**Kick-off: skateboarding humanoid robot**

A university motion laboratory wants a humanoid that learns agile movement from human riders and shows it by riding a skateboard through an indoor slalom. Its researchers want to run their own controllers on it soon, so the first robot matters more than a refined tenth. We expect to build two a year, with a parts cost of about EUR 120,000 each.

The product is the robot and its board. It needs 24 driven axes on a 24 V system. Standing, it should be between 1.35 and 1.7 m tall, so that recorded human motion carries over. With its board it may weigh no more than 55 kg, as two people have to lift it.

Riding means a deep crouch on both feet, with the hip joints no more than 450 mm above the deck, under peaks of 1.3 g. The trunk must bow at least 40° forward. Every joint must reach 150°/s. The arms only balance; the hands carry nothing.

The slalom is ridden at up to 2.5 m/s, with turns of 2 m radius. The laboratory swaps decks, trucks and wheels, so the board must keep the standard truck hole pattern of 41.3 × 54 mm and take wheels on 608 bearings (8 × 22 × 7 mm).

A run lasts 15 minutes without a cable to the wall. An operator must be able to cut motor power both at the robot and from a distance, and the computer must stay alive when that happens.

The researchers need joint angles, the full forces under each foot, the trunk's attitude, stereo vision from the head, and a body that the hall's motion-capture cameras can follow.

The hall is dry, with a smooth floor and some dust. Processes and suppliers are open.

The designer's answer:

**What the crouch asks of a knee**

I start with the knee, because the crouch decides the robot. I divide the height into a 145 mm ankle, two leg links of 300 mm, 310 mm from hip to waist, 318 mm from waist to neck axis and about 148 mm to the top of the helmet. That makes 1.52 m.

My mass estimate puts about 33 kg above the knees. At a bend of 125° the knee stands 300 × cos 27.5° = 266 mm off the line from hip to ankle. I take 1.35 g, a little over the memo. Half of 33 kg is then 220 N on each leg, and the knee must hold 220 × 0.266 = 58 N m.

Two robots a year can't carry the development of an actuator of our own, so I buy closed servos with motor, reducer, driver and encoders inside. The largest that suits the limbs is 54 × 54 × 126 mm and gives 44.7 N m at 175°/s. One is too weak for the knee. Geared down 2:1 it would be strong enough, but would turn at only 87°/s, and the memo asks for 150. So each knee gets two servos, coupled 1:1 by spur gears: 89.4 N m at full speed.

The gears have module 1.5 and 40 teeth, which sets the servos 60 mm apart and leaves 6 mm between their cases. The tooth force is 44.7 / 0.03 = 1,490 N. On a 10 mm face that is roughly 255 MPa at the root, but 1,050 MPa on the flanks, so the gears' 42CrMo4 needs hardened teeth. They run in grease inside a closed guard, which also carries their bearings.

**Two axes through one point**

Hip and ankle each need roll and pitch. The simple layout is a T, with the roll servo standing behind the pitch servo. It reaches 27 + 12 + 126 = 165 mm behind the axes. At the ankle that is over 60 mm past the heel of a 205 mm foot.

Instead the roll servo lies in the middle of a fork, and trunnions on its sides form the pitch axis. The pitch servo moves 112 mm along the thigh or shank and drives the outer trunnion by a toothed belt, 1:1. At 44.7 N m the belt pulls 1,460 N. Twelve teeth in mesh bear 1,680 N, so the margin is only 15 %.

A servo output bears about 370 N sideways, far below that pull. The drive pulley therefore has a 6806 bearing inside it, in the belt's middle plane, held by a bridge. Servo and bridge share a slide, and a cam screw moves it by up to 2 mm to tighten the belt.

Hip yaw has the same problem in tilt. Roll and pitch together can load it with √2 × 44.7 = 63 N m, so the fork turns in a crossed-roller bearing good for 205 N m, and the servo gives torque only. Shoulder pitch uses the same bearing parts.

**The other axes**

- Hip and ankle roll and pitch have 44.7 N m. Riding asks about 22 by my estimate, and a free leg held level about 35. Pitch torque also tips the roll servo in its fork: riding puts 22 / 0.126 + 110 = 285 N on that output, but full torque 465 N, over its 370, so the controller must cap pitch torque under load.
- Hip yaw has 25.3 N m and carries little gravity.
- The arms have 25.3 N m servos. A level arm asks 3.9 kg × 13.2 × 0.25 m = 13 N m of the shoulder, and less of the elbow.
- The neck has 5.1 N m. A head of 0.9 kg asks less than 2, even taken at the helmet's top.
- At the waist there is room behind for the T, so I use it there, with 44.7 N m on both axes. Chest, arms and head weigh about 16 kg. Bowed by 45° with the arms close in, they ask 16 × 13.2 × 0.22 × sin 45° = 33 N m.

The waist's front post is cranked so that the chest can fold over it. A urethane buffer on its nose meets the chest floor at 46°, just past the 45° working limit.

**A frame for two robots a year**

Castings would need patterns, and moulded covers would need tools, that two robots never pay back. Most frame pieces are milled from 6061-T6; the upper arm is sawn square tube. Most plates are 6 mm thick and are cut from stock of their own thickness, mostly from one side. The mill leaves some of their edges sharp enough to cut a hand, so the drawings call for 0.3 mm off each before anodising. Leg fronts and the rear panel frame are laser-cut 5052 sheet, folded where needed. Shell, head, helmet, hands, shoes and belt covers are printed in PA12, which gives free curves without tools.

The thigh's outer plate shows that 6 mm is enough. Beside the pitch servo's opening it is down to strips of 11 and 10 mm, 59 mm apart. The full knee torque puts 89.4 / 0.059 = 1,520 N into each, or 24 MPa in the narrower one. Even trebled by a notch, that is under the 97 MPa that 6061-T6 endures.

The two lifting eyes are holes in ears of the chest's sides, for the shackles of a hoist line. In a catch the waist's pitch servo sets the limit. About 32 kg hang below it, board included, and half of that is 157 N on its output. The 370 N that an output bears thus allow 2.3 times the robot's weight, or 1,080 N on the line. Eye bolts in the chest top, 60 mm from the sides, would then bend its rear rim with 540 × 60 / 144 = 225 MPa, close to where 6061-T6 yields. A side is pulled in its own plane, and even its narrowest strip, 7 × 6 mm, would bear the whole 1,080 N with 26 MPa.

Each fork is a base and two cheeks. The base stops in a rebate of each cheek, which squares the fork, and all but the small neck fork have dowels on the driven side. The idler's journal can slide in its bearing, so the servo's length tolerance doesn't strain the fork.

**The board**

The deck is laminated maple, 813 × 205 mm. The trucks pivot on an axis raked at 45°, and the hanger meets its base after 13.4°. That leans the deck 9.6° and turns each axle 9.4°. With axles 470 mm apart the turning radius is 235 / tan 9.4° = 1.4 m.

The axles are 12 mm steel, with journals for standard wheels. About 48 kg at 1.35 g is 160 N a wheel; at 40 mm from the hanger that bends the shank with 38 MPa, and the thinner journal about as much at its shoulder. If two wheels bear it all and the sharp shoulder trebles it, that is 230 MPa; tempered 42CrMo4 endures roughly 500. Two cable ties hold the deck to the rear foot, and the front foot is free to step.

**Power, stopping and cables**

An 18 Ah pack of 22.2 V sits in a tray low in the chest. The controller limits the draw to 60 A, so even flat out it lasts 18 minutes. Braking energy above 27.2 V goes into a 1.8 ohm resistor, which takes 27.2² / 1.8 = 410 W in short bursts.

A mushroom button and a radio receiver's contact lie in series with a self-holding relay and the main contactor's coil. Either one drops the motor rail, while the computer keeps its own converter.

On the limbs, cables run mostly outside the frame. Wherever one crosses a joint it has a loop of set length between two holds, for instance 450 mm for the knee lead at the waist. Combs and clips hold the long leg leads, but many short loops are held only by their plugs and still need clips.

**Building and mending it**

The pelvis comes first, with its yaw servos and bearings, then the waist. Each leg is built up on its outer plates, which take cross, servos and web before the inner plate closes them. Belts, gears and feet follow. The chest is filled and set on the waist, then come arms, head, cables, shell and board. Belt tension is reached from outside, under a cover with four screws. A knee servo is worse: the leg has to come apart.

**Against the memo**

- 24 axes, 24 V system: met; the pack is nominally 22.2 V.
- Height: met, 1.52 m within 1.35 to 1.7.
- Mass: met on paper, against 55 kg. The nominal figure is 45 kg with the board, but my sum of the links comes nearer 48. To be weighed.
- Crouch: met, hips 398 mm above the deck where 450 is allowed, with 58 N m asked of an 89.4 N m knee while both legs share the load.
- Joint speed: 175°/s rated at 24 V, but missed on a nearly empty pack: six cells at 3 V give 18 V, and 175 × 18 / 24 = 131°/s. The servos need a faster winding, which their maker has yet to offer, for well over 150 × 24 / 18 = 200°/s at 24 V, as load slows them further; it draws more current for the same torque, so fuses, wires and plugs have to be sized again. To be tested on a nearly empty pack.
- Bow: met, 45° for the 40° asked, with the arms kept close in.
- Turn: 1.4 m by the trucks' geometry, inside the 2 m; the lean against the bushings and the balance at 2.5 m/s are to be tested.
- Standard truck holes and 608 wheels: met, though a new deck also needs two 9 mm holes for the foot's ties.
- 15 minutes: met with a new, fully charged pack, 18 at the current limit; to be tested as the pack ages.
- Stops at the robot and by radio, with the computer alive: provided, to be tested.
- Sensing: provided, with the servos' encoders, a six-axis sensor in each foot, an inertial unit in the pelvis, which gives the trunk's attitude through the waist's encoders, a stereo camera and eleven marker balls on pelvis and chest. Hip and ankle pitch are read before the belt, whose stretch has to be measured. Ten balls face forward, so the view from behind is to be tested.
- Dry hall with dust: bearings are to be bought sealed, and gears are enclosed; the frame is open and not for rain.
- EUR 120,000: not costed; quotes must settle it before release. Bought servos, plate stock and printed covers serve it.
- Own controllers, soon: the computer reaches every servo over RS-485; the loop rate is to be tested and delivery times are to be asked.

Some weak spots stay open. The servos have no brakes, so a stopped robot sinks, and can fall on whoever stands beside it. With people in reach, a hoist line on its two lifting eyes must catch it, and free rides need a barrier round the slalom. The line must be springy and follow the robot down: if its slack is at most a third of its stretch under the robot's weight, the jerk stays at 1 + √(1 + 2/3) = 2.3 times that weight. That puts 360 N on the waist's output, too near its 370 on estimated masses, so the line must be kept free of slack, for 2 × 157 = 314 N. The hoist must stand before the first powered test, and must first catch a dead weight of 48 kg with no more than 950 N; the barrier must stand before the first free ride. The laboratory has yet to agree to both. It can't crouch this deep on one leg. The rear hip can't hold the board out on a level leg, which would ask about 76 N m, so the board stays on the floor. A full bow with both arms stretched forward would overload the waist under riding peaks, so the controller must bar it. In the riding crouch an ankle can't roll alone, because both feet stand on one deck, so the controller must move the joints together. A servo flange with eight screws holds about 60 N m by friction, and one with four, as on most arm joints, about 30: enough for one motor, and the knee's cheek, which takes two, also has two dowels. But a hard fall may slip them, so the joints' zeros must be checked after one.

Not yet in the model that follows, and due before its release:
- Faster servos, with fuses, wires and plugs to suit.
- Hardened teeth on the knee gears, their flank life worked out.
- Clips for the short cable loops.

design.py (build123d, millimetres) builds the pieces and their assembly, and ends with product, the parts list, where each made piece names the folder of its shop programs. Its other words: bodies: what moves as one, the first standing still; joins: how the copies of a body hold; joints: a tree, each at 0 in the pose drawn; stops: copies that meet at the end of a range; couples: gears, screws, belts and cables; rolls: how it runs on the floor; cables: drawn only; order: each copy with the way it comes from, and how far; show: about six seconds of the product at work; along: threaded on before the wire is fixed; yearly: how many are made in a year; spec: the ratings, loads, sizes and flows of such a product; drives: what moves each axis; tools: tool points with their payload; balances: it walks, flies, swims or balances. Part 1 of 4:

FILE: design.py
"""Skateboarding research humanoid: 24 driven axes, bought servos in aluminium frames, crouched on its board."""

import math
from collections import defaultdict, namedtuple
from contextlib import contextmanager
from functools import cache

from build123d import *


# ---------------------------------------------------------------- skeleton (x forward, y left, z up)
ANKLE_HEIGHT = 145
LINK = 300                      # thigh and shank
HIP_Y = 93
WAIST_X, WAIST_Z = 35, 310      # from the middle of the hips
SHOULDER_X, SHOULDER_Y, SHOULDER_Z = -25, 211, 223      # from the waist axes
UPPER_ARM = 250
NECK_X = 30

# ---------------------------------------------------------------- pose
PELVIS_POSE = (-32, 7, 523, -7, 5, -1)      # x, y, z, yaw, pitch, roll
STANCE = {"right": (0, -209), "left": (15, 185)}
POSE = {"waist roll": 1, "waist pitch": -2, "neck yaw": 0, "neck pitch": -8,
        "right shoulder pitch": 54, "right shoulder roll": 36, "right arm twist": 3, "right elbow": 75,
        "left shoulder pitch": -18, "left shoulder roll": 51, "left arm twist": 100, "left elbow": 12}
RANGES = {"hip yaw": (-45, 45), "hip roll": (-20, 40), "hip pitch": (-100, 30), "knee": (0, 130),
          "ankle pitch": (-75, 30), "ankle roll": (-40, 30), "waist roll": (-20, 20), "waist pitch": (-15, 45),
          "shoulder pitch": (-120, 120), "shoulder roll": (0, 110), "arm twist": (-110, 110), "elbow": (0, 120),
          "neck yaw": (-60, 60), "neck pitch": (-30, 30)}       # from the upright stance
JOINT_SPEED = 175

# ---------------------------------------------------------------- shop sizes
PLATE = 6
SHEET = 2
WALL = 2                        # printed covers
LEAD = 0.5                      # lead-in chamfer of seats and pilots
PILOT_PLAY, PRESS, BEARING_PRESS = 0.03, 0.02, 0.01
DOWEL, DOWEL_SPREAD = (4, 14), 8        # ISO 2338 m6: pressed into one piece, a slip fit in the other
DOWEL_TIGHT, DOWEL_FREE = DOWEL[0] - PRESS, DOWEL[0] + PRESS
DOWEL_DEPTH = DOWEL[1] - PLATE + 1
PRINT_PLAY = 0.3
CLEAR = {3: 3.4, 4: 4.5, 5: 5.5}
COUNTERBORE = {4: 8, 5: 10.5}
TAP_DEPTH = {3: 8, 4: 9, 5: 12}
CORNER = 5                      # inside corners of pockets
POCKET_FLOOR = 2

# ---------------------------------------------------------------- bought servos and bearings
Bearing = namedtuple("Bearing", "size bore outside width split")
B6801 = Bearing("6801", 12, 21, 5, 14.9)
B6803 = Bearing("6803", 17, 26, 5, 19.9)
B6805 = Bearing("6805", 25, 37, 7, 28.8)
B6806 = Bearing("6806", 30, 42, 7, 33.8)
B6809 = Bearing("6809", 45, 58, 7, 49.2)
B608 = Bearing("608", 8, 22, 7, 12.5)
B5008 = Bearing("5008", 50, 66, 8, 56.8)        # crossed rollers
Servo = namedtuple("Servo", "name width length horn circle pilot square screw side idler torque grams")
LEG_SERVO = Servo("Leg servo", 54, 126, 46, 36, 20, 44, 4, (76, 30), B6803, 44.7, 855)
ARM_SERVO = Servo("Arm servo", 54, 108, 46, 36, 20, 44, 4, (76, 30), B6803, 25.3, 740)
NECK_SERVO = Servo("Neck servo", 42, 84, 34, 25, 15, 34, 3, (50, 22), B6801, 5.1, 340)
HORN_STAND = 6                  # output face above the case
HORN_PLAY = 2                   # on the diameter of a plate's bore round the output
PILOT_HEIGHT = 2
SERVO_HOLE_DEPTH = 8
SOCKET = (12, 9, 6)
SOCKET_FROM_REAR, SOCKET_PITCH = 26, 18
HALF = LEG_SERVO.width / 2

# ---------------------------------------------------------------- forks
Fork = namedtuple("Fork", "name servo reach width screws")
LEG_FORK = Fork("Leg", LEG_SERVO, 91, 50, (-16, 0, 16))
ARM_FORK = Fork("Arm", ARM_SERVO, 61, 50, (-16, 0, 16))
NECK_FORK = Fork("Neck", NECK_SERVO, 45, 38, (-10, 10))
BASE = 10                       # thickness of a fork's base
BOSS = 3                        # lifts the base over the servo's screw heads
REBATE = 1.5                    # in a cheek's tip: the base stops on its shoulder, which squares the cheek
IDLER_GAP, END_FLOAT = 1, 0.5   # an idler's journal slides in its bearing, and so takes up the servo's tolerance in length
FLANGE = 3
CHEST_BASE_HOLES = (90, 30)

# ---------------------------------------------------------------- crossed-roller bearings of hip yaw and shoulder pitch
HOUSING, HOUSING_CORNER, HOUSING_SCREWS = (80, 72), 22, (68, 36)
HOUSING_BORE, HOUSING_LIP, HOUSING_SPACER = 61, 2, 3
JOURNAL_SHOULDER, JOURNAL_BORE = 54, 26
BEARING_LIFT = HOUSING_SPACER + B5008.width

# ---------------------------------------------------------------- legs (left leg; y from the hip's middle)
OUTER_Y, INNER_Y = 58, -46      # inside faces of the side plates
LEG_MIDDLE, LEG_WIDTH = (OUTER_Y + INNER_Y) / 2, OUTER_Y - INNER_Y + 2 * PLATE
LEG_END, LEG_FRONT, LEG_BACK, LEG_SHOULDER = 35, 50, -17, 70
SEAT_DEPTH, SEAT_LIP = 4.5, 2.5
TRUNNION_PLATE = (90, 54)
WINDOW_PLAY = 0.4
BELT_PITCH, BELT_TEETH, BELT_WIDTH, BELT_BACK = 8, 52, 20, 2.2      # toothed belt 416-8M-20
BELT_EDGE, BELT_PLAY = 2.5, 0.5     # above the side plate; to each flange
PULLEY_TEETH, PULLEY_D, PULLEY_FLANGE = 24, 59.74, (64, 1)
GROOVE_DEPTH, GROOVE_R, GROOVE_FLANK, GROOVE_TIP = 3.53, 2.675, 11.3, 0.874     # groove H8M of ISO 13050
PULLEY_FACE = BELT_WIDTH + 2 * BELT_PLAY
BELT_CENTRES = (BELT_TEETH - PULLEY_TEETH) * BELT_PITCH / 2
BELT_TILT, BELT_TAKE_UP = 8, 2
SLIDE_FLOOR, SLIDE_LUG = 4, 11
BRIDGE_HALF, BRIDGE_SPAN, BRIDGE_LEG, BRIDGE_R, BRIDGE_ROOF = 14, 78, 11, 26, 4
BRIDGE_END, BRIDGE_ROOM = (BRIDGE_SPAN + BRIDGE_LEG) / 2, BELT_EDGE + PULLEY_FACE + PULLEY_FLANGE[1]
BRIDGE_BEARING = BELT_EDGE + (BELT_WIDTH - B6806.width) / 2     # in the belt's middle plane
LOCK_SCREWS, LOCK_GRIP = (16, BRIDGE_SPAN), 24
CAM_D, CAM_HEIGHT, CAM_THREAD, CAM_ASIDE = 16, 6, 8, 6
COVER_HALF, COVER_HEIGHT, COVER_END = LEG_END, 31, (162, 31)
COVER_SCREWS = [(x, way * y) for x, y in ((46, 18), (150, 26)) for way in (1, -1)]
GEAR_MODULE, GEAR_TEETH, GEAR_FACE, GEAR_HUB, GEAR_BACKLASH = 1.5, 40, 10, 11, 0.1
GEAR_BORE, GEAR_SEAT, GEAR_FILLET = 16, 6, 0.6
SECOND_HUB, SECOND_WEB = (50, 12), 3
GEAR_CENTRES = GEAR_MODULE * GEAR_TEETH
KNEE_TILT, KNEE_HALF, KNEE_END, KNEE_NOSE, THIGH_BOW = 11, 34.5, 34.5, 4, 150
NEST, NEST_PLAY = 1, 0.1        # the knee servos' cases sit in the outer plate, and pass the inner one as closely
GUARD_HALF, GUARD_KINK, GUARD_END, GUARD_HEIGHT, GUARD_ROOM = 34.3, 68, (102, 21), 20, (64.4, 14)
GUARD_SCREWS = [(x, way * y) for x, y in ((-29, 29), (96, 15)) for way in (1, -1)]
GUARD_DOWELS = [(GEAR_CENTRES / 2, way * 29) for way in (1, -1)]
WEB_AT, WEB = 172, (60, 8)
WEB_MIDDLE, WEB_SCREWS = (LEG_FRONT + LEG_BACK) / 2, (-20, 20)
THIGH_FRONT_TOP, THIGH_FRONT_SCREWS, THIGH_END_LENGTH = 88, (98, 160), 50
KNEE_FRONT_SCREWS, KNEE_END_SCREW = (-42, 6), -6      # down the thigh from the knee; forward of it
THIGH_WINDOW = (190, 233, 46, 26)       # from, to, width above and below
SHANK_TOP, SHANK_FRONT_SPAN, SHANK_FRONT_SCREWS = 244, (76, 272), (98, 158, 217)
SHANK_TIES, SHANK_TIE_HALF, SHANK_TIE = (85, 112), 49, (4.6, 1.3)
EDGE_HOLE_DEPTH, FRONT_OVERHANG = 5.5, 1
FRONT_HALF = LEG_WIDTH / 2 + FRONT_OVERHANG
CHEEK_R, CHEEK_GAP, CHEEK_PAD, CHEEK_BACK, CHEEK_FRONT, CHEEK_GRIP = 30, 1, (58, 108), -10, 44, 8
CHEEK_SCREWS, CHEEK_DOWELS = [(x, y) for x in (1, 33) for y in (70, 96)], [(-4, 83), (38, 83)]
KNEE_HORN_Y = OUTER_Y + NEST + HORN_STAND
KNEE_REAR_Y = KNEE_HORN_Y - LEG_SERVO.length
OUTER_PAD, INNER_PAD = GUARD_HEIGHT + CHEEK_GAP, INNER_Y - PLATE - KNEE_REAR_Y + IDLER_GAP
CHEEK_JOURNAL = OUTER_PAD - NEST - GEAR_HUB

# ---------------------------------------------------------------- feet
FOOT, FOOT_CHAMFER = (205, 125), 24
SOLE, FOOT_PLATE = 3, 8
SENSOR_D, SENSOR_HEIGHT, SENSOR_SQUARE, SENSOR_SOCKET = 58, 40, 30, 14
SHOE_RIM, SHOE_HEIGHT, SHOE_TOP = 24, 38, (156, 88)
SHOE_SCREWS, SHOE_CABLE = (108, 54), -84
TIE_HOLES, TIE_HOLE_D, TIE = (170, 54), 9, (7.6, 1.8)

# ---------------------------------------------------------------- pelvis and waist (from the middle of the hips)
PELVIS_BACK, PELVIS_FRONT, PELVIS_HALF = -40, 60, HIP_Y + HOUSING[1] / 2
PELVIS_FLOOR_Z = LEG_FORK.reach + BOSS + BEARING_LIFT
PELVIS_TOP_Z = PELVIS_FLOOR_Z + ARM_SERVO.length
PELVIS_EDGE_SCREWS = (-92, -74, 74, 92)
FRONT_PLATE, FRONT_EAR_Z = 4, 251
HANDLE_Y, HANDLE_Z, HANDLE_SPAN, HANDLE_STAND, HANDLE_D, HANDLE_R = 108, 181, 96, 28, 8, 12
BOX, BOX_Z = (124, 96, 56), 157
BOX_SCREWS = [(x, y) for x in (-52, 52) for y in (-38, 8)]
INSERT = (5, 6)                 # hole and length of a heat-set insert M4
LIGHT_BAR, LIGHT_Z = (110, 12, 4), 29
LIGHT_BOARD, LIGHT_SCREWS, LIGHT_STAND = (112, 26), [(-51, -7), (51, -7)], 10
PELVIS_MARKERS = [(-104, 242), (104, 242), (-76, 229), (76, 229), (125, 136)]
IMU, IMU_HOLES = (36, 44, 22), (28, 36)
RECEIVER, RECEIVER_AT, RECEIVER_HOLES = (40, 64, 34), (151, 139), [(0, -24), (0, 24)]
TONGUE = (174, 173)
KEEL_Z, KEEL_FRONT = PELVIS_TOP_Z + PLATE, 152
KEEL_SCREWS = [(x, y) for x in (-25, 46) for y in (-15, 15)]
SADDLE = 12
WAIST_HORN_X = WAIST_X - HALF - SADDLE - LEG_SERVO.length
WAIST_CHEEK_X = WAIST_X - INNER_Y
WAIST_CHEEK_REACH, POST_THICK, POST_BRIDGE, POST_KNEE = 35, 20, 16, 40
POST_SCREWS = [(KEEL_FRONT - POST_THICK / 2, y) for y in (-14, 14)]
WAIST_STOP, BUFFER, BUFFER_X, BUFFER_STUD = 46, (15, 15), 43, 5     # without power the chest's floor sinks onto a buffer at this angle

# ---------------------------------------------------------------- chest (from the waist axes)
CHEST_FLOOR_Z, CHEST_SHELF_Z, CHEST_TOP_Z = ARM_FORK.reach, 138, 264
CHEST_HALF = SHOULDER_Y - ARM_FORK.reach - BOSS - BEARING_LIFT - PLATE
CHEST_BACK, CHEST_FRONT, CHEST_FLOOR_BACK = -84, 25, -35
FLOOR_END, FLOOR_SCREWS, FLOOR_DOWELS, DECK_SCREWS = 15, (-18, 8), (-29, 19), (-72, 14)
BACK_PLATE, BACK_SCREWS = 3, (-110, -40, 40, 110)
BATTERY, BATTERY_X, STRAP_Y, STRAP = (76, 190, 62), 16, 82, (20, 1.2)
BATTERY_PAD, BATTERY_PLAY = 3, 1
BATTERY_Z = CHEST_FLOOR_Z + PLATE + BATTERY_PAD
COMPUTER, COMPUTER_X, COMPUTER_HOLES, COMPUTER_PORTS = (112, 117, 38), 26, (95, 95), range(-45, 46, 18)
CONTACTOR, CONTACTOR_AT, CONTACTOR_HOLES, CONTACTOR_SOCKET, COIL_SOCKET = (38, 42), (-15, 95), [(-26, 0), (26, 0)], 30, 14
CONVERTER, CONVERTER_AT, CONVERTER_HOLES, CONVERTER_PORT = (68, 44, 22), (-15, -95), [(-29, 0), (29, 0)], (18, -13)
BOARD = 1.6
BOARD_STAND = 6
POWER_BOARD, POWER_BOARD_AT = (192, 110), (29, 204)
POWER_BOARD_HOLES = [(x, y) for x in (-91, -33, 91) for y in (-50, 50)]
BUS_BOARD, BUS_BOARD_AT, BUS_BOARD_HOLES = (56, 100), (-100, 204), (46, 90)
FRAME_HALF, FRAME_DEPTH, FRAME_HEIGHT, FRAME_Z, FRAME_FOOT, FRAME_SHEET = 70, 110, 60, 228, 18, 3
FRAME_SCREWS = [(x, y) for x in (-81, 81) for y in (-12, 12)]
STOP_AT, STOP_D, TETHER_AT, TETHER_D, PANEL_BODY = -42, 22.3, 44, 20.3, 30
SWITCH_AT, START_AT, SWITCH_D = 14, -11, 12.3
RESISTOR_BODY, RESISTOR_FOOT, RESISTOR_AT, RESISTOR_HOLES = (50, 15, 16), 30, (97, 176), [(-20, -11), (20, 11)]
EYE_AT, EYE_D = (-68, 287), 10      # in each chest side, for a shackle of the hoist line
CHEST_MARKERS, MARKER_POST = (165, 282), 42
SHELL_ROWS = [(50, 60, 86), (58, 78, 102), (74, 92, 115), (100, 101, 123), (135, 103, 125), (170, 101, 125),
              (205, 96, 125), (238, 87, 125), (262, 74, 125), (280, 54, 124)]      # height, depth, half width
SHELL_EDGE, SHELL_YOKE, SHELL_TAB = 30, -25, 3
SHELL_TOP_SCREWS, SHELL_FLOOR_SCREWS = [(14, -100), (14, 100)], [(14, -100), (14, 100)]

# ---------------------------------------------------------------- arms
TUBE, TUBE_WALL, TUBE_CORNER = 60, 2, 3
BLOCK_PLATE, BLOCK_SPIGOT, BLOCK_PLAY = 6, 14, 0.4
TUBE_TOP = HALF + BLOCK_PLATE
ELBOW_SADDLE, ELBOW_NECK = 19, 50       # the folded elbow's fork passes under the tube's corners at every twist
TWIST_HORN = UPPER_ARM - HALF - ELBOW_SADDLE
TUBE_LENGTH = TWIST_HORN - HORN_STAND - 3 - TUBE_TOP
TUBE_OFFSET = TUBE / 2 - TUBE_WALL - HALF       # the twist servo lies against one wall
TUBE_SCREWS = (-16, 16)
FOREARM, FOREARM_WRIST, FOREARM_TENON = (46, 30, 106), 42, (26, 28)
HAND_SCREWS = (8, 21)
PALM_ROWS = [(0, 24, 21), (18, 23, 21), (36, 24, 20), (56, 29, 18), (78, 35, 17), (100, 38, 15), (118, 38, 13), (128, 35, 9)]
CUFF_ROWS = [(-62, 27, 20), (-6, 28, 21), (3, 24, 19)]
FINGERS = [(27, 76), (9, 86), (-9, 82), (-27, 66)]      # place across the palm, length
FINGER_R, FINGER_ROOT, FINGER_CURL = 8.5, 112, 16

# ---------------------------------------------------------------- head (from the neck's pitch axis)
HEAD_X, HEAD_CABLE, HEAD_CABLE_D = 14, -30, 16      # the hole passes a USB plug
HEAD_ROWS = [(21, 46, 43), (28, 57, 51), (40, 66, 57), (54, 70, 61), (70, 70, 61), (86, 66, 59)]
CAMERA, CAMERA_AT, CAMERA_HOLES = (25, 90, 25), (46, 44), [(0, -22.5), (0, 22.5)]
LENS_Y, LENS_PUPIL, CAMERA_FIELD = 25, 3, (87, 58)
HELMET, HELMET_AT, HELMET_TILT, HELMET_SKIRT = (82, 90), (HEAD_X, 0, 60), 20, 22
HELMET_SCREW_Z, HELMET_PAD_Y = 12, 68

# ---------------------------------------------------------------- wiring
MAIN_CORE, LEG_CABLE, ARM_CABLE, SIGNAL_CABLE = 7, 8, 6, 4      # one core of 10 mm2; two of 2.5, of 1.5 or of 0.5 mm2 with signal pairs in a sleeve
UNIT_SOCKET, POLE_PITCH, USB_PLUG = 5, 11, 55
CLIP_WIDTH, CLIP_WALL, CLIP_OFFSET, WEB_CLIPS = 8, 1.5, 10, (-20, 20)
COMB_X, COMB_Z, COMB_THICK, COMB_SLOTS = -120, 128, 6, range(-54, 55, 18)
COMB_GRIP, COMB_THROAT = LEG_CABLE - 0.2, LEG_CABLE - 1
BUNDLE, BUNDLE_OFFSET, BUNDLE_CLIP_Y, BUNDLE_TILT = 17, 15, 107, 20      # a leg's three cables, with signal leads between them
LOOPS = {       # service loops: the length of cable from one hold to the next
    "waist, hip lead": 360,         # bundle clip to hip yaw servo
    "waist, knee lead": 450,        # bundle clip to pelvis comb
    "waist, ankle lead": 430,       # bundle clip to pelvis comb
    "waist, light lead": 380,       # bundle clip to light board
    "waist, radio lead": 340,       # bundle clip to receiver
    "waist, inertial lead": 410,    # bundle clip to inertial unit
    "waist pitch": 390,             # chest comb to waist roll servo
    "hip, short": 400,              # pelvis comb to hip pitch servo
    "hip, long": 500,               # pelvis comb to thigh clip
    "hip pitch": 390,               # hip pitch servo to hip roll servo
    "knee": 340,                    # thigh clip to shank clip
    "ankle pitch": 390,             # ankle pitch servo to ankle roll servo
    "ankle roll": 360,              # ankle roll servo to force sensor
    "shoulder": 410,                # chest clip to shoulder roll servo
    "arm twist": 340,               # twist servo to elbow servo
    "neck": 210,                    # neck yaw servo to neck pitch servo
    "neck, camera lead": 350,       # computer to camera
}
LOOP_EASE = 0.375       # the share of a span over which a cable keeps its direction
POWER_PITCH, PEG_D, PEG_OUT, PEG_BELOW = 5.7, 3, 5.17, 3.175        # Mega-Fit power plugs and their locating pegs
FUSE_ABOVE, FUSE_PITCH, FUSE_PEG = 12, 9.3, 2.4
CHAIN_PLUGS = {"left knee": (-13, -44, 1), "left hip": (15, -44, 1), "right hip": (43, -44, 1), "right knee": (71, -44, 1),
               "left arm": (-14, -16, 1), "waist": (29, -16, 1), "right arm": (72, -16, 1), "left ankle": (0, 12, 1), "right ankle": (58, 12, 1), "neck": (29, 12, -1)}
PLUGS = {       # x and y on the board; 1 on its top, -1 on its underside
    "Power board": CHAIN_PLUGS | {"battery minus": (-36, -30, -1), "battery plus": (-47, -16, -1), "contactor in": (-59, -30, -1), "contactor out": (-73, -30, -1),
                                  "coil": (-66, -47, -1), "radio": (-86, -33, -1), "converter": (90, -34, -1), "buses": (90, -15, -1),
                                  "brake": (-23, 38, 1), "tether": (-8, 38, 1), "switch": (15, 38, 1), "start": (40, 38, 1), "stop": (71, 38, 1)},
    "Bus board": {"USB": (17, -22, 1), "buses": (11, -38, 1), "light": (-11, -38, 1)},
    "Light board": {"bus": (-15, -7, -1)},
}

# ---------------------------------------------------------------- skateboard
DECK_LENGTH, DECK_WIDTH, DECK_THICK, DECK_Z = 813, 205, 12, 125
KICK_FROM, KICK_R, KICK, KICK_TIP = 279, 100, 17, 108
WHEELBASE, TRACK = 470, 360
WHEEL_D, WHEEL_WIDTH, CORE_D, CORE_WIDTH, WHEEL_SPACER = 85, 56, 46, 32, 10
TRUCK_HOLES, TRUCK_HOLES_Y = (41.3, 54), 8      # the standard skateboard truck pattern
TRUCK_WIDTH, TRUCK_RAKE, TRUCK_RECESS = 56, 45, (14, 5)
HANGER_HALF, HANGER_THICK, HANGER_WEB = 140, 24, 6
KINGPIN_AT, KINGPIN_D, KINGPIN_LENGTH, KINGPIN_DEPTH = 26, 10, 70, 19
BUSHING_D, BUSHING_HEIGHT, BUSHING_SQUEEZE, CUP_WASHER = 25, 14, 0.5, (27, 2)
PIVOT_FACE, PIVOT_PIN, PIVOT_CUP = 58, (10, 24), (16, 12)
KINGPIN_FACE = HANGER_WEB / 2 + BUSHING_HEIGHT + CUP_WASHER[1]
AXLE_PLAY = 0.05                # off shank and journal, before 0.01 of zinc
AXLE_D, AXLE_SOCKET, AXLE_THREAD, AXLE_SCREWS, AXLE_BLOCK = 12, 28, 12, (119, 132), 22
BEARINGS_HALF = WHEEL_SPACER / 2 + B608.width
AXLE_SHANK = TRACK / 2 - BEARINGS_HALF - HANGER_HALF + AXLE_SOCKET

X, Y, Z, ORIGIN = Vector(1, 0, 0), Vector(0, 1, 0), Vector(0, 0, 1), Vector(0, 0, 0)
UP, DOWN = (Align.CENTER, Align.CENTER, Align.MIN), (Align.CENTER, Align.CENTER, Align.MAX)
CUT = Mode.SUBTRACT


# ================================================================ features
def sin(a):
    return math.sin(math.radians(a))


def cos(a):
    return math.cos(math.radians(a))


def face(origin, normal=Z, x=None):
    """The plane of a face, its normal pointing out of the material."""
    return Plane(Vector(origin), x_dir=x or (Y if abs(normal.X) > 0.9 else X), z_dir=normal)


def level(z, normal=Z):
    return face((0, 0, z), normal)


def ring(circle, count=8, about=(0, 0)):
    return [(about[0] + circle / 2 * cos(22.5 + 360 * k / count), about[1] + circle / 2 * sin(22.5 + 360 * k / count)) for k in range(count)]


def grid(a, b, about=(0, 0)):
    return [(about[0] + i * a / 2, about[1] + j * b / 2) for i in (-1, 1) for j in (-1, 1)]


def turned(spots, angle, about=(0, 0)):
    return [(about[0] + x * cos(angle) - y * sin(angle), about[1] + x * sin(angle) + y * cos(angle)) for x, y in spots]


def tangent(radius, point, way):
    """Where a line from point touches the circle about the origin."""
    angle = math.degrees(math.atan2(point[1], point[0]) + way * math.acos(radius / math.hypot(*point)))
    return radius * cos(angle), radius * sin(angle)


def outline(corners):
    """A flat face from corners (x, y) or (x, y, radius)."""
    area = sum(a[0] * b[1] - a[1] * b[0] for a, b in zip(corners, corners[1:] + corners[:1]))
    shape = Face(Wire.make_polygon([c[:2] for c in (corners if area > 0 else corners[::-1])]))
    for corner in corners:
        if len(corner) > 2:
            shape = shape.fillet_2d(corner[2], [shape.vertices().sort_by_distance((*corner[:2], 0))[0]])
    return shape


def patch(x0, x1, y0, y1, radius=CORNER):
    return outline([(x, y, radius) if radius else (x, y) for x, y in ((x0, y0), (x1, y0), (x1, y1), (x0, y1))])


def keyed(x, y, width, height):
    """A socket that takes its plug one way round only."""
    w, h = width / 2, height / 2
    return Pos(x, y) * outline([(-w, -h), (w, -h), (w, h - 2), (w - 2, h), (-w, h)])


def both_sides(corners):
    """Completes the +y half of an outline."""
    return corners + [(c[0], -c[1], *c[2:]) for c in reversed(corners) if c[1]]


def holes(plane, spots, d, depth):
    with Locations(*[plane.location * Pos(*spot) for spot in spots]):
        Cylinder(d / 2, depth, align=DOWN, mode=CUT)


def posts(plane, spots, d, height):
    with Locations(*[plane.location * Pos(*spot) for spot in spots]):
        Cylinder(d / 2, height, align=UP)


def countersinks(plane, spots, size):
    """For ISO 10642 heads."""
    head = 2.24 * size
    with Locations(*[plane.location * Pos(*spot) for spot in spots]):
        Cone(size / 2, head / 2, (head - size) / 2, align=DOWN, mode=CUT)


def seat(plane, d, depth):
    """A finished bore with a lead-in."""
    holes(plane, [(0, 0)], d, depth)
    with Locations(plane):
        Cone(d / 2, d / 2 + LEAD, LEAD, align=DOWN, mode=CUT)


def spigot(plane, d, height):
    """A journal or pilot with a lead-in."""
    posts(plane, [(0, 0)], d, height - LEAD)
    with Locations(plane.offset(height - LEAD)):
        Cone(d / 2, d / 2 - LEAD, LEAD, align=UP)


def lead_in(part, z, xs):
    """Bevels the edges at those x of the top face, at height z."""
    chamfer([edge for edge in part.edges().filter_by(Axis.Y) if any((edge.center() - Vector(x, 0, z)).length < 0.01 for x in xs)], LEAD)


def pockets(plane, shapes, depth):
    for shape in shapes:
        extrude(plane * shape, amount=depth, dir=-plane.z_dir, mode=CUT)


def slab(plane, shape, height):
    extrude(plane * shape, amount=height, dir=plane.z_dir)


def turn(profile, mode=Mode.ADD):
    """Revolves corners (r, z) about Z."""
    revolve(Plane.XZ * outline(profile), Axis.Z, mode=mode)


def flowing(rows, power, wall=0, x=0):
    """A smooth solid through rows (z, half depth, half width); with wall, the room inside it."""
    sections = []
    for k, (z, a, b) in enumerate(rows):
        before, after = rows[max(k - 1, 0)], rows[min(k + 1, len(rows) - 1)]
        a, b = (size - wall * math.hypot(1, (after[i] - before[i]) / (after[0] - before[0])) for i, size in ((1, a), (2, b)))
        radii = [(t, (abs(cos(t)) ** power + abs(sin(t)) ** power) ** (-1 / power)) for t in range(-180, 180, 15)]
        sections.append(Wire([Edge.make_spline([Vector(x + a * r * cos(t), b * r * sin(t), z) for t, r in radii], periodic=True)]))
    return Solid.make_loft(sections)


def strip(thick, radius, runs):
    """The section of a bent sheet from its runs (straight, angle, [radius]); the sheet lies on the +y side of the x axis, a positive angle bends that way."""
    at, way, near, far = ORIGIN, X, [], []
    for straight, angle, *own in runs:
        normal = Z.cross(way)
        near.append(Edge.make_line(at, at + way * straight))
        far.append(near[-1].moved(Location(normal * thick)))
        at += way * straight
        if angle:
            inside = own[0] if own else radius
            pivot = Axis(at + normal * (inside + thick if angle > 0 else -inside), Z)
            for edges, start in ((near, at), (far, at + normal * thick)):
                edges.append(Edge.make_three_point_arc(*(pivot.position + (start - pivot.position).rotate(Axis.Z, angle * f) for f in (0, 0.5, 1))))
            at, way = near[-1] @ 1, way.rotate(Axis.Z, angle)
    return Face(Wire([*near, Edge.make_line(at, far[-1] @ 1), *far[::-1], Edge.make_line(Y * thick, ORIGIN)]))


def other_hand(part):
    with BuildPart() as mirrored:
        mirror(part, about=Plane.XZ)
    return mirrored.part


# ================================================================ bought parts
CAP_HEADS = {3: (5.5, 3, 2.5), 4: (7, 4, 3), 5: (8.5, 5, 4)}             # across, high, key
BUTTON_HEADS = {3: (5.7, 1.65, 2), 4: (7.6, 2.2, 2.5), 5: (9.5, 2.75, 3)}


def make_screw(kind, d, length):
    with BuildPart() as screw:
        if kind == "ISO4762":
            across, top, key = CAP_HEADS[d]
            head = [(across / 2, 0), (across / 2, 0.9 * top), (0.45 * across, top)]
        elif kind == "ISO7380":
            across, top, key = BUTTON_HEADS[d]
            head = [(across / 2, 0), (across / 2, 0.15 * top), (0.45 * across, 0.4 * top), (0.21 * across, top)]
        elif kind == "ISO10642":
            top, key = 0, d - 1.5
            head = [(d / 2, -0.62 * d), (1.12 * d, 0)]
        else:
            top, key = 2.4, 2
            head = [(2.75, 0), (2.75, 1.4), (1.8, top)]
        neck = [] if kind == "ISO10642" else [(d / 2, 0)]
        tip = [(0.3, -length), (d / 2, 2.3 - length)] if kind == "TAPPING" else [(0.38 * d, -length), (d / 2, 0.12 * d - length)]
        turn([(0, -length), *tip, *neck, *head, (0, top)])
        with BuildSketch(level(top)):
            RegularPolygon(key / 2, 6, major_radius=False)
        extrude(amount=-0.4 * d, mode=CUT)
    return screw.part


def make_tube(bore, outside, height):
    """Washers, spacers, bushings and bearing rings."""
    with BuildPart() as tube:
        turn([(bore / 2, 0), (outside / 2, 0), (outside / 2, height), (bore / 2, height)])
    return tube.part


def make_inner_ring(bearing):
    return make_tube(bearing.bore, bearing.split, bearing.width)


def make_outer_ring(bearing):
    return make_tube(bearing.split + 0.5, bearing.outside, bearing.width)


def make_pin(d, length, align=UP):
    with BuildPart() as pin:
        Cylinder(d / 2, length, align=align)
        chamfer(pin.edges().filter_by(GeomType.CIRCLE), 0.6)
    return pin.part


def make_lock_nut(d, flats, body, height):
    with BuildPart() as nut:
        with BuildSketch():
            RegularPolygon(flats / 2, 6, major_radius=False)
        extrude(amount=body)
        with Locations((0, 0, body)):
            Cone(0.47 * flats, 0.4 * flats, height - body, align=UP)
        holes(level(height), [(0, 0)], d, height)
    return nut.part


def servo_holes(servo):
    """The tapped holes of a case: four in each end, four in each of two sides."""
    corners, sides = grid(servo.square, servo.square), grid(*servo.side)
    return [(level(-HORN_STAND), corners), (level(-servo.length, -Z), corners),
            *[(face((0, way * servo.width / 2, -servo.length / 2), Y * way, Z), sides) for way in (1, -1)]]


def make_servo_case(servo):
    """The output's face is z = 0."""
    half, rear = servo.width / 2, -servo.length
    with BuildPart() as case:
        with Locations((0, 0, rear)):
            Box(servo.width, servo.width, servo.length - HORN_STAND, align=UP)
        chamfer(case.edges().filter_by(Axis.Z), 2)
        for seam in (-28, rear + 36):       # gear housing, motor housing, driver cover
            with BuildSketch(level(seam)):
                Rectangle(servo.width, servo.width)
                Rectangle(servo.width - 1, servo.width - 1, mode=CUT)
            extrude(amount=0.8, mode=CUT)
        holes(level(-HORN_STAND), [(0, 0)], servo.horn - 3.9, 10.5)
        seat(level(rear, -Z), servo.idler.outside - BEARING_PRESS, servo.idler.width)
        holes(level(rear, -Z), [(0, 0)], servo.idler.outside - 3, servo.idler.width + 1)
        for plane, spots in servo_holes(servo):
            holes(plane, spots, servo.screw, SERVO_HOLE_DEPTH)
        for way in (1, -1):                 # keyed sockets for power and RS-485, in and out
            pockets(face((way * half, 0, rear + SOCKET_FROM_REAR), X * way), [keyed(i * SOCKET_PITCH / 2, 0, *SOCKET[:2]) for i in (-1, 1)], SOCKET[2])
    return case.part


def make_servo_output(servo):
    with BuildPart() as output:
        r = servo.horn / 2
        turn([(0, -HORN_STAND - 10), (r - 2, -HORN_STAND - 10), (r - 2, 0.5 - HORN_STAND), (r, 0.5 - HORN_STAND), (r, 0), (0, 0)])
        spigot(Plane.XY, servo.pilot - PILOT_PLAY, PILOT_HEIGHT)
        holes(Plane.XY, ring(servo.circle), 3, SERVO_HOLE_DEPTH)
    return output.part


def make_belt():
    with BuildPart() as belt:
        with BuildSketch():
            with Locations((BELT_CENTRES / 2, 0)):
                SlotCenterToCenter(BELT_CENTRES, PULLEY_D + 2 * BELT_BACK)
                SlotCenterToCenter(BELT_CENTRES, PULLEY_D, mode=CUT)
        extrude(amount=BELT_WIDTH)
    return belt.part


def make_cam_screw():
    """Its head stands off its thread by half the belt's take-up."""
    throw = BELT_TAKE_UP / 2
    with BuildPart() as cam:
        posts(level(-PLATE), [(0, 0)], CAM_THREAD, PLATE + 1)
        posts(level(0.6), [(throw, 0)], CAM_D, CAM_HEIGHT - 0.6)
        with BuildSketch(level(CAM_HEIGHT)):
            RegularPolygon(2.5, 6, major_radius=False)
        extrude(amount=-4, mode=CUT)
    return cam.part


def make_buffer():
    r, height = BUFFER[0] / 2, BUFFER[1]
    with BuildPart() as buffer:
        turn([(0, -BUFFER_STUD), (2, -BUFFER_STUD), (2, 0), (r, 0), (r, height, 1), (0, height)])
    return buffer.part


def make_force_sensor():
    with BuildPart() as sensor:
        r = SENSOR_D / 2
        turn([(0, 0), (r, 0), (r, 31), (r - 1, 31), (r - 1, 32), (r, 32), (r, SENSOR_HEIGHT), (0, SENSOR_HEIGHT)])
        spigot(level(SENSOR_HEIGHT), LEG_SERVO.pilot - PILOT_PLAY, PILOT_HEIGHT)
        holes(level(SENSOR_HEIGHT), ring(LEG_SERVO.circle), 3, SERVO_HOLE_DEPTH)
        holes(level(0, -Z), grid(SENSOR_SQUARE, SENSOR_SQUARE), 4, SERVO_HOLE_DEPTH)
        holes(face((-r, 0, SENSOR_SOCKET), -X), [(0, 0)], 8, UNIT_SOCKET)
    return sensor.part


def make_unit(size, spots, d, sockets):
    """A closed electronic unit, tapped from below, with its sockets (face, x, y)."""
    with BuildPart() as unit:
        slab(Plane.XY, patch(-size[0] / 2, size[0] / 2, -size[1] / 2, size[1] / 2, 4), size[2])
        chamfer(unit.edges().group_by(Axis.Z)[-1], 1)
        holes(level(0, -Z), spots, d, SERVO_HOLE_DEPTH)
        for way, x, y in sockets:
            middle = Vector(way.X * size[0], way.Y * size[1], (1 + way.Z) * size[2]) / 2
            pockets(face(middle, way), [keyed(x, y, 10, 6)], UNIT_SOCKET)
    return unit.part


def make_computer():
    with BuildPart() as computer:
        add(make_unit(COMPUTER, grid(*COMPUTER_HOLES), 3, [(-X, x, 0) for x in COMPUTER_PORTS]))
        pockets(level(COMPUTER[2]), [patch(-44, 44, y - 2, y + 2, 0) for y in range(-48, 49, 8)], 6)
    return computer.part


def make_inertial_unit():
    return make_unit(IMU, grid(*IMU_HOLES), 3, [(-X, 0, 0)])


def make_converter():
    return make_unit(CONVERTER, CONVERTER_HOLES, 3, [(Z, way * CONVERTER_PORT[0], CONVERTER_PORT[1]) for way in (1, -1)])


def make_receiver():
    return make_unit(RECEIVER, RECEIVER_HOLES, 3, [(Y, 0, 0)])


def make_battery():
    with BuildPart() as pack:
        Box(*BATTERY, align=UP)
        fillet(pack.edges().filter_by(Axis.Y), 3)
        pockets(face((-BATTERY[0] / 2, 0, BATTERY[2] / 2), -X), [keyed(0, 0, 22, 10)], UNIT_SOCKET)
    return pack.part


def make_contactor():
    with BuildPart() as contactor:
        slab(Plane.XY, patch(-33, 33, -9, 9, 8), 6)
        posts(Plane.XY, [(0, 0)], *CONTACTOR)
        pockets(face((-CONTACTOR[0] / 2, 0, CONTACTOR_SOCKET), -X), [keyed(0, 0, 22, 10)], UNIT_SOCKET)
        pockets(face((-CONTACTOR[0] / 2, 0, COIL_SOCKET), -X), [keyed(0, 0, 10, 6)], UNIT_SOCKET)
        holes(level(6), CONTACTOR_HOLES, CLEAR[4], 6)
    return contactor.part


def make_brake_resistor():
    with BuildPart() as resistor:
        Box(*RESISTOR_BODY, align=UP)
        Box(RESISTOR_BODY[0], RESISTOR_FOOT, FLANGE, align=UP)
        holes(level(FLANGE), RESISTOR_HOLES, CLEAR[3], FLANGE)
        pockets(face((-RESISTOR_BODY[0] / 2, 0, RESISTOR_BODY[2] / 2 + 1), -X), [keyed(0, 0, 11, 8)], UNIT_SOCKET)
    return resistor.part


def make_camera():
    with BuildPart() as camera:
        add(make_unit(CAMERA, CAMERA_HOLES, 3, [(-X, 0, 0)]))
        holes(face((CAMERA[0] / 2, 0, CAMERA[2] / 2), X), [(-LENS_Y, 0), (LENS_Y, 0)], 11, 1.5)
    return camera.part


def make_panel_body(hole, profile):
    """A button, switch or socket; its thread passes the back frame's sheet."""
    r = hole / 2 - 0.15
    with BuildPart() as unit:
        turn([(0, -PANEL_BODY), (r - 1, -PANEL_BODY), (r - 1, -14), (r, -14), (r, 0), *profile])
    return unit.part


def make_stop_button():
    return make_panel_body(STOP_D, [(15, 0), (15, 8), (9, 8), (9, 16), (20, 16), (20, 22), (14, 28), (0, 30)])


def make_tether_socket():
    return make_panel_body(TETHER_D, [(13, 0), (13, 3), (10.5, 3), (10.5, 12), (8, 12), (8, 2), (0, 2)])


def make_main_switch():
    return make_panel_body(SWITCH_D, [(8, 0), (8, 2), (4.5, 2), (4.5, 5), (0, 5)])


def make_cable_clip(d, offset=CLIP_OFFSET):
    """A P-clip on z = 0; the cable runs along y."""
    r = d / 2 + CLIP_WALL
    with BuildPart() as clip:
        with BuildSketch(Plane.XZ):
            add(patch(-4, offset, 0, FLANGE, 0))
            with Locations((offset, r)):
                Circle(r)
                Circle(d / 2 - 0.1, mode=CUT)
        extrude(amount=CLIP_WIDTH / 2, both=True)
        holes(level(FLANGE), [(0, 0)], CLEAR[3], FLANGE)
    return clip.part


def make_panel_nut(hole):
    return make_lock_nut(hole - 0.3, hole + 6, 4, 5)


def make_marker(stem):
    """A motion-capture ball on a stud M4."""
    with BuildPart() as marker:
        turn([(0, -4), (2, -4), (2, 0), (3.5, 0), (3.5, stem), (0, stem)])
        with Locations((0, 0, stem + 6)):
            Sphere(9)
    return marker.part


def make_insert():
    with BuildPart() as insert:
        Cylinder(INSERT[0] / 2, INSERT[1], align=DOWN)
        holes(Plane.XY, [(0, 0)], 4, INSERT[1])
    return insert.part


def make_standoff():
    with BuildPart() as standoff:
        with BuildSketch():
            RegularPolygon(2.75, 6, major_radius=False)
        extrude(amount=BOARD_STAND)
        posts(level(0, -Z), [(0, 0)], 3, BACK_PLATE)
        holes(level(BOARD_STAND), [(0, 0)], 3, 5)
    return standoff.part


def make_band(corners, size, head=None):
    """A tie or strap drawn tight round corners (x, z)."""
    with BuildPart() as band:
        with BuildSketch(Plane.XZ):
            add(outline(corners))
            offset(amount=size[1])
            add(outline(corners), mode=CUT)
        extrude(amount=size[0] / 2, both=True)
        if head:
            with Locations(head):
                Box(6, size[0] + 3, 6)
    return band.part


def make_foot_tie():
    inside, rim, top = TIE_HOLES[0] / 2 + TIE_HOLE_D / 4, FOOT[0] / 2, SOLE + FOOT_PLATE + SHOE_RIM
    rise = (SHOE_HEIGHT - SHOE_RIM) * (rim - inside) / (rim - SHOE_TOP[0] / 2)
    return make_band([(inside, -DECK_THICK), (rim, -DECK_THICK), (rim, top), (inside, top + rise)], TIE, (rim + 3.5, 0, top - 5))


def make_shank_tie():
    return make_band([(-SHANK_TIE_HALF, -SHEET), (SHANK_TIE_HALF, -SHEET), (SHANK_TIE_HALF, 0), (-SHANK_TIE_HALF, 0)], SHANK_TIE)


def make_battery_strap():
    half = BATTERY[0] / 2
    return make_band([(-half, -PLATE - BATTERY_PAD), (half, -PLATE - BATTERY_PAD), (half, BATTERY[2] - 3), (half - 1.2, BATTERY[2]), (1.2 - half, BATTERY[2]), (-half, BATTERY[2] - 3)], STRAP)


def make_tyre():
    r, w, core, c = WHEEL_D / 2, WHEEL_WIDTH / 2, CORE_D / 2, CORE_WIDTH / 2
    with BuildPart() as tyre:
        turn([(core, -c), (r - 8, 5 - w), (r - 7, -w), (r, -w, 3), (r, w, 3), (r - 7, w), (r - 8, w - 5), (core, c)])
    return tyre.part


def make_wheel_core():
    r, c, s, o = CORE_D / 2, CORE_WIDTH / 2, WHEEL_SPACER / 2, (B608.outside - PRESS) / 2
    with BuildPart() as core:
        turn([(8, -s), (o, -s), (o, -c + 3), (r - 2, -c), (r, -c), (r, c), (r - 2, c), (o, c - 3), (o, s), (8, s)])
        for way in (1, -1):
            holes(level(way * c, Z * way), ring(34), 6, 11)
    return core.part


def make_pivot_cup():
    with BuildPart() as cup:
        Cylinder(PIVOT_CUP[0] / 2 + 0.15, PIVOT_CUP[1], align=DOWN)
        holes(Plane.XY, [(0, 0)], PIVOT_PIN[0] + 0.1, PIVOT_CUP[1] - 2)
    return cup.part


# ================================================================ forks
DOWELS = [-DOWEL_SPREAD, DOWEL_SPREAD]

def fork_base(fork, length, mount):
    """z = 0 is the foot of its boss; x runs along the servo that it carries. It is mounted on an "output", in a "bearing" or under a "plate"."""
    servo, ends, half = fork.servo, (-length / 2 - REBATE, length / 2 + IDLER_GAP + REBATE), fork.width / 2
    top, boss = level(BOSS + BASE), JOURNAL_SHOULDER if mount == "bearing" else servo.horn
    swell = [(-26, half, 20), (-10, boss / 2 + 1, 20), (10, boss / 2 + 1, 20), (26, half, 20)] if mount == "bearing" else []
    with BuildPart() as base:
        slab(level(BOSS), outline(both_sides([(ends[0], half), *swell, (ends[1], half)])), BASE)
        lead_in(base, BOSS + BASE, ends)
        for end, way in zip(ends, (-X, X)):
            holes(face((end, 0, BOSS + BASE / 2), way), [(y, 0) for y in fork.screws], servo.screw, TAP_DEPTH[servo.screw] + REBATE)
        if fork is not NECK_FORK:
            holes(face((ends[0], 0, BOSS + BASE / 2), -X), [(y, 0) for y in DOWELS], DOWEL_TIGHT, DOWEL_DEPTH + REBATE)
        if mount == "plate":
            holes(top, grid(*CHEST_BASE_HOLES), CLEAR[5], BASE)
            pockets(top, [patch(-36, 36, -half - CORNER, half - 9)], BASE)
        else:
            posts(Plane.XY, [(0, 0)], boss, BOSS)
            if mount == "bearing":
                spigot(level(0, -Z), B5008.bore - PILOT_PLAY, B5008.width)
                seat(level(-B5008.width, -Z), JOURNAL_BORE, B5008.width + BOSS + BASE)
            else:
                seat(level(0, -Z), servo.pilot, BOSS + BASE)
            holes(top, ring(servo.circle), CLEAR[3], B5008.width + BOSS + BASE)
            near, far = boss / 2 + 2, length / 2 - 13
            if fork is ARM_FORK:
                pockets(top, [patch(*sorted((way * near, way * far)), 6 - half, half - 6) for way in (1, -1)], BASE)
    return base.part


def cheek_blank(reach, width, screws, screw):
    with BuildPart() as cheek:
        with BuildSketch():
            Circle(width / 2)
            Rectangle(reach, width, align=(Align.MIN, Align.CENTER))
        extrude(amount=PLATE)
        holes(level(PLATE), screws, CLEAR[screw], PLATE)
    return cheek.part


def cheek(fork, idler):
    """z = 0 faces the servo; x points to the fork's base."""
    servo = fork.servo
    with BuildPart() as part:
        add(cheek_blank(fork.reach, fork.width, [(fork.reach - BASE / 2, y) for y in fork.screws], servo.screw))
        pockets(level(0, -Z), [patch(fork.reach - BASE, fork.reach, -fork.width / 2, fork.width / 2, 0)], REBATE)
        seat(level(PLATE) if idler else level(0, -Z), servo.pilot, PLATE)
        holes(level(PLATE), ring(servo.circle), 3 if idler else CLEAR[3], PLATE)
        if not idler and fork is not NECK_FORK:
            holes(level(PLATE), [(fork.reach - BASE / 2, y) for y in DOWELS], DOWEL_FREE, PLATE)
        near, far = servo.horn / 2 + 3, fork.reach - BASE - 3
        if far - near > 15:
            pockets(level(0, -Z), [patch(near, far, 6 - fork.width / 2, fork.width / 2 - 6)], PLATE - POCKET_FLOOR)
    return part.part


def flange_profile(servo, journal=True):
    """Corners (r, z) of a flange; z = 0 lies on the cheek, which its pilot passes. An idler's journal follows."""
    rim, pilot, r, reach = servo.horn / 2 - 1, (servo.pilot - PILOT_PLAY) / 2, (servo.idler.bore - PILOT_PLAY) / 2, PLATE + IDLER_GAP - END_FLOAT
    bore, end = servo.idler.bore / 2 - 2.5 if journal else GEAR_BORE / 2, -PLATE - IDLER_GAP - servo.idler.width
    tip = [(bore, end), (r - LEAD, end), (r, end + LEAD), (r, -reach)] if journal else [(bore, -reach)]
    return [*tip, (pilot - 0.3, -reach), (pilot, 0.3 - reach), (pilot, 0), (rim, 0), (rim, FLANGE - LEAD), (rim - LEAD, FLANGE), (bore, FLANGE)]


def flange(servo, journal=True):
    with BuildPart() as part:
        turn(flange_profile(servo, journal))
        holes(level(FLANGE), ring(servo.circle), CLEAR[3], FLANGE)
    return part.part


def make_leg_fork_base():
    return fork_base(LEG_FORK, LEG_SERVO.length, "output")


def make_hip_fork_base():
    return fork_base(LEG_FORK, LEG_SERVO.length, "bearing")


def make_arm_fork_base():
    return fork_base(ARM_FORK, ARM_SERVO.length, "output")


def make_shoulder_fork_base():
    return fork_base(ARM_FORK, ARM_SERVO.length, "bearing")


def make_neck_fork_base():
    return fork_base(NECK_FORK, NECK_SERVO.length, "output")


def make_chest_fork_base():
    return fork_base(ARM_FORK, LEG_SERVO.length, "plate")


def make_leg_drive_cheek():
    return cheek(LEG_FORK, idler=False)


def make_leg_idler_cheek():
    return cheek(LEG_FORK, idler=True)


def make_arm_drive_cheek():
    return cheek(ARM_FORK, idler=False)


def make_arm_idler_cheek():
    return cheek(ARM_FORK, idler=True)


def make_neck_drive_cheek():
    return cheek(NECK_FORK, idler=False)


def make_neck_idler_cheek():
    return cheek(NECK_FORK, idler=True)


def make_idler_flange():
    return flange(LEG_SERVO)


def make_knee_flange():
    return flange(LEG_SERVO, journal=False)


def make_neck_flange():
    return flange(NECK_SERVO)


# ================================================================ bearings of hip yaw and shoulder pitch
# The crossed rollers bear 7.2 kN or 205 N m at rest; hip roll and hip pitch together tilt them with 63 N m. The servo's output gives torque only.
def housing_blank(thick, screw):
    with BuildPart() as blank:
        with BuildSketch():
            RectangleRounded(*HOUSING, HOUSING_CORNER)
            Circle(HOUSING_BORE / 2, mode=CUT)
        extrude(amount=thick)
        holes(level(thick), grid(*HOUSING_SCREWS), screw, thick)
    return blank.part


def make_bearing_housing():
    with BuildPart() as housing:
        add(housing_blank(B5008.width + HOUSING_LIP, 4))
        seat(level(0, -Z), B5008.outside, B5008.width)
    return housing.part


def make_housing_spacer():
    """Clamps the outer ring, and leaves room for the heads of the servo's screws."""
    with BuildPart() as spacer:
        add(housing_blank(HOUSING_SPACER, CLEAR[4]))
        holes(level(HOUSING_SPACER), grid(ARM_SERVO.square, ARM_SERVO.square), 9, HOUSING_SPACER)
    return spacer.part


def clamp_disc_profile():
    bore, pilot, rim, top = ARM_SERVO.pilot / 2, (JOURNAL_BORE - PILOT_PLAY) / 2, JOURNAL_SHOULDER / 2, HOUSING_SPACER + 5
    return [(bore, top), (pilot - LEAD, top), (pilot, top - LEAD), (pilot, HOUSING_SPACER), (rim, HOUSING_SPACER), (rim, 0), (bore + LEAD, 0), (bore, LEAD)]


def make_clamp_disc():
    """Lies on the servo's output, centres the fork's journal on it, and clamps the inner ring."""
    with BuildPart() as disc:
        turn(clamp_disc_profile())
        holes(level(HOUSING_SPACER), ring(ARM_SERVO.circle), CLEAR[3], HOUSING_SPACER)
    return disc.part


# ================================================================ hip and ankle crosses, belt stages
def servo_pad(thick):
    """The plate by which a piece is screwed to a servo's side."""
    with BuildPart() as pad:
        with BuildSketch():
            RectangleRounded(*TRUNNION_PLATE, 6)
        extrude(amount=thick)
        holes(level(thick), grid(*LEG_SERVO.side), CLEAR[4], thick)
    return pad.part


DRIVE_SHOULDER = OUTER_Y + SEAT_DEPTH - B6809.width - HALF
IDLE_SHOULDER = -INNER_Y + SEAT_DEPTH - B6805.width - HALF
DRIVE_FACE = OUTER_Y + PLATE - HALF


def make_drive_trunnion():
    with BuildPart() as trunnion:
        add(servo_pad(PLATE))
        posts(Plane.XY, [(0, 0)], B6809.split - 0.2, DRIVE_SHOULDER)
        spigot(level(DRIVE_SHOULDER), B6809.bore + BEARING_PRESS, DRIVE_FACE - DRIVE_SHOULDER)
        spigot(level(DRIVE_FACE), LEG_SERVO.pilot - PILOT_PLAY, PILOT_HEIGHT)
        holes(level(DRIVE_FACE), ring(LEG_SERVO.circle), 3, TAP_DEPTH[3])
        holes(level(0, -Z), [(0, 0)], 42, DRIVE_SHOULDER - 4)
    return trunnion.part


def make_idle_trunnion():
    with BuildPart() as trunnion:
        add(servo_pad(PLATE))
        posts(Plane.XY, [(0, 0)], B6805.split - 0.3, IDLE_SHOULDER)
        spigot(level(IDLE_SHOULDER), B6805.bore + BEARING_PRESS, B6805.width)
        holes(level(0, -Z), [(0, 0)], 18, IDLE_SHOULDER + B6805.width)
        pockets(level(0, -Z), [patch(*sorted((way * 17, way * 31)), -21, 21) for way in (1, -1)], PLATE)
    return trunnion.part


# 44.7 N m pull the belt with 1,460 N; its twelve teeth in mesh bear 1,680 N. One pulley's flange guides its inner edge, the other's its outer edge.
@cache
def pulley_outline():
    r = PULLEY_D / 2
    centre = r - GROOVE_DEPTH + GROOVE_R
    flank = [(centre - GROOVE_R * sin(GROOVE_FLANK) + s * cos(GROOVE_FLANK), GROOVE_R * cos(GROOVE_FLANK) + s * sin(GROOVE_FLANK)) for s in (0, GROOVE_DEPTH)]
    with BuildSketch(mode=Mode.PRIVATE) as groove:
        with BuildLine():
            mouth = Polyline(*both_sides(flank))
            ThreePointArc(mouth @ 1, (r - GROOVE_DEPTH, 0), mouth @ 0)
        make_face()
    with BuildSketch(mode=Mode.PRIVATE) as teeth:
        Circle(r)
        with PolarLocations(0, PULLEY_TEETH):
            add(groove.sketch, mode=CUT)
        fillet([corner for corner in teeth.vertices() if abs(math.hypot(corner.X, corner.Y) - r) < 0.001], GROOVE_TIP)
    return teeth.face()


def pulley(boss, teeth_z, flange_z):
    """z = 0 lies on the output or trunnion that carries it."""
    with BuildPart() as wheel:
        Cylinder(LEG_SERVO.horn / 2, boss, align=UP)
        slab(level(teeth_z), pulley_outline(), PULLEY_FACE)
        posts(level(flange_z), [(0, 0)], *PULLEY_FLANGE)
        height = boss + PULLEY_FACE + PULLEY_FLANGE[1]
        seat(level(height), B6806.outside, height - PLATE)
        seat(level(0, -Z), LEG_SERVO.pilot, PLATE)
        holes(level(PLATE), ring(LEG_SERVO.circle), CLEAR[3], PLATE)
    return wheel.part


def make_pulley():
    teeth = BELT_EDGE - BELT_PLAY
    return pulley(teeth - PULLEY_FLANGE[1], teeth, teeth - PULLEY_FLANGE[1])


def make_drive_pulley():
    teeth = SLIDE_FLOOR + BELT_EDGE - BELT_PLAY
    return pulley(teeth, teeth, teeth + PULLEY_FACE)


def make_servo_slide():
    """z = 0 slides on the side plate's inside; the servo's case sits between the lugs."""
    edge = HALF + 2
    with BuildPart() as slide:
        slab(Plane.XY, outline(both_sides([(-edge, edge, 4), (-BRIDGE_HALF, BRIDGE_END), (BRIDGE_HALF, BRIDGE_END), (edge, edge, 4)])), SLIDE_FLOOR)
        for way in (1, -1):
            slab(Plane.XY, patch(-BRIDGE_HALF, BRIDGE_HALF, *sorted((way * (HALF + NEST_PLAY / 2), way * BRIDGE_END)), 0), SLIDE_LUG)
        holes(level(SLIDE_LUG), grid(*LOCK_SCREWS), 4, SLIDE_LUG)
        holes(level(SLIDE_FLOOR), [(0, 0)], LEG_SERVO.horn + HORN_PLAY, SLIDE_FLOOR)
        holes(level(SLIDE_FLOOR), grid(LEG_SERVO.square, LEG_SERVO.square), CLEAR[4], SLIDE_FLOOR)
        countersinks(level(0, -Z), grid(LEG_SERVO.square, LEG_SERVO.square), 4)
    return slide.part


def bearing_stub(roof, reach):
    """Hangs from a roof into a wheel, and carries a bearing 6806 that ends at reach."""
    posts(roof, [(0, 0)], B6806.split - 0.8, reach - B6806.width)
    spigot(roof.offset(reach - B6806.width), B6806.bore + BEARING_PRESS, B6806.width)
    holes(roof.offset(reach), [(0, 0)], B6806.bore - 7, reach)


def make_pulley_bridge():
    """z = 0 slides on the side plate's outside. Its bearing, inside the drive pulley, takes the belt's pull off the servo."""
    waist = BRIDGE_END - BRIDGE_LEG
    with BuildPart() as bridge:
        side = [(BRIDGE_HALF, BRIDGE_END), (BRIDGE_HALF, waist - 4, 10), (BRIDGE_R, 10, 15)]
        slab(level(BRIDGE_ROOM), outline(both_sides([(-x, *rest) for x, *rest in side[::-1]] + side)), BRIDGE_ROOF)
        for way in (1, -1):
            slab(Plane.XY, patch(-BRIDGE_HALF, BRIDGE_HALF, *sorted((way * waist, way * BRIDGE_END)), 0), BRIDGE_ROOM)
        bearing_stub(level(BRIDGE_ROOM, -Z), BRIDGE_ROOM - BRIDGE_BEARING)
        top = BRIDGE_ROOM + BRIDGE_ROOF
        holes(level(top), grid(*LOCK_SCREWS), CLEAR[4], top)
        holes(level(top), grid(*LOCK_SCREWS), COUNTERBORE[4], top - LOCK_GRIP)
    return bridge.part


def make_belt_cover():
    relief = FRONT_OVERHANG + PRINT_PLAY
    with BuildPart() as cover:
        for wall, mode in ((0, Mode.ADD), (WALL, CUT)):
            half = COVER_HALF - wall
            with BuildPart(mode=mode) as lump:
                with BuildSketch():
                    Circle(half)
                    add(outline(both_sides([(0, half), (BELT_CENTRES + 8, half, 60 - wall), (COVER_END[0] - wall, COVER_END[1] - wall, 6 - wall)])))
                extrude(amount=COVER_HEIGHT - wall)
                fillet(lump.edges().group_by(Axis.Z)[-1], 3 - wall)
        posts(Plane.XY, COVER_SCREWS, 10.5, COVER_HEIGHT - 1)
        holes(level(COVER_HEIGHT), COVER_SCREWS, 6.5, COVER_HEIGHT - FLANGE)
        holes(level(FLANGE), COVER_SCREWS, CLEAR[3], FLANGE)
        for way in (1, -1):     # clears the edge of the leg's front sheet
            pockets(level(relief), [Rot(0, 0, -way * BELT_TILT) * patch(0, LINK, *sorted((way * (LEG_FRONT - PRINT_PLAY), way * 2 * LEG_FRONT)), 0)], relief)
    return cover.part


# ================================================================ thigh and shank (x forward, y down the leg, from the hip or the ankle)
KNEE = (0, LINK)
BELT_SERVO = (BELT_CENTRES * sin(BELT_TILT), BELT_CENTRES * cos(BELT_TILT))
CAM_AT = (BELT_SERVO[0] - CAM_ASIDE - BELT_TAKE_UP / 2, BELT_SERVO[1] - BRIDGE_END - CAM_D / 2)
BACK_KINK = (LEG_BACK, (LEG_BACK + LEG_END / cos(BELT_TILT)) * cos(BELT_TILT) / sin(BELT_TILT))
KNEE_SECOND = turned([(0, -GEAR_CENTRES)], KNEE_TILT, KNEE)[0]
BOW_RUN = (LEG_FRONT - KNEE_HALF * cos(KNEE_TILT)) / sin(KNEE_TILT)
BOW = turned([(KNEE_HALF, -BOW_RUN)], KNEE_TILT, KNEE)[0]
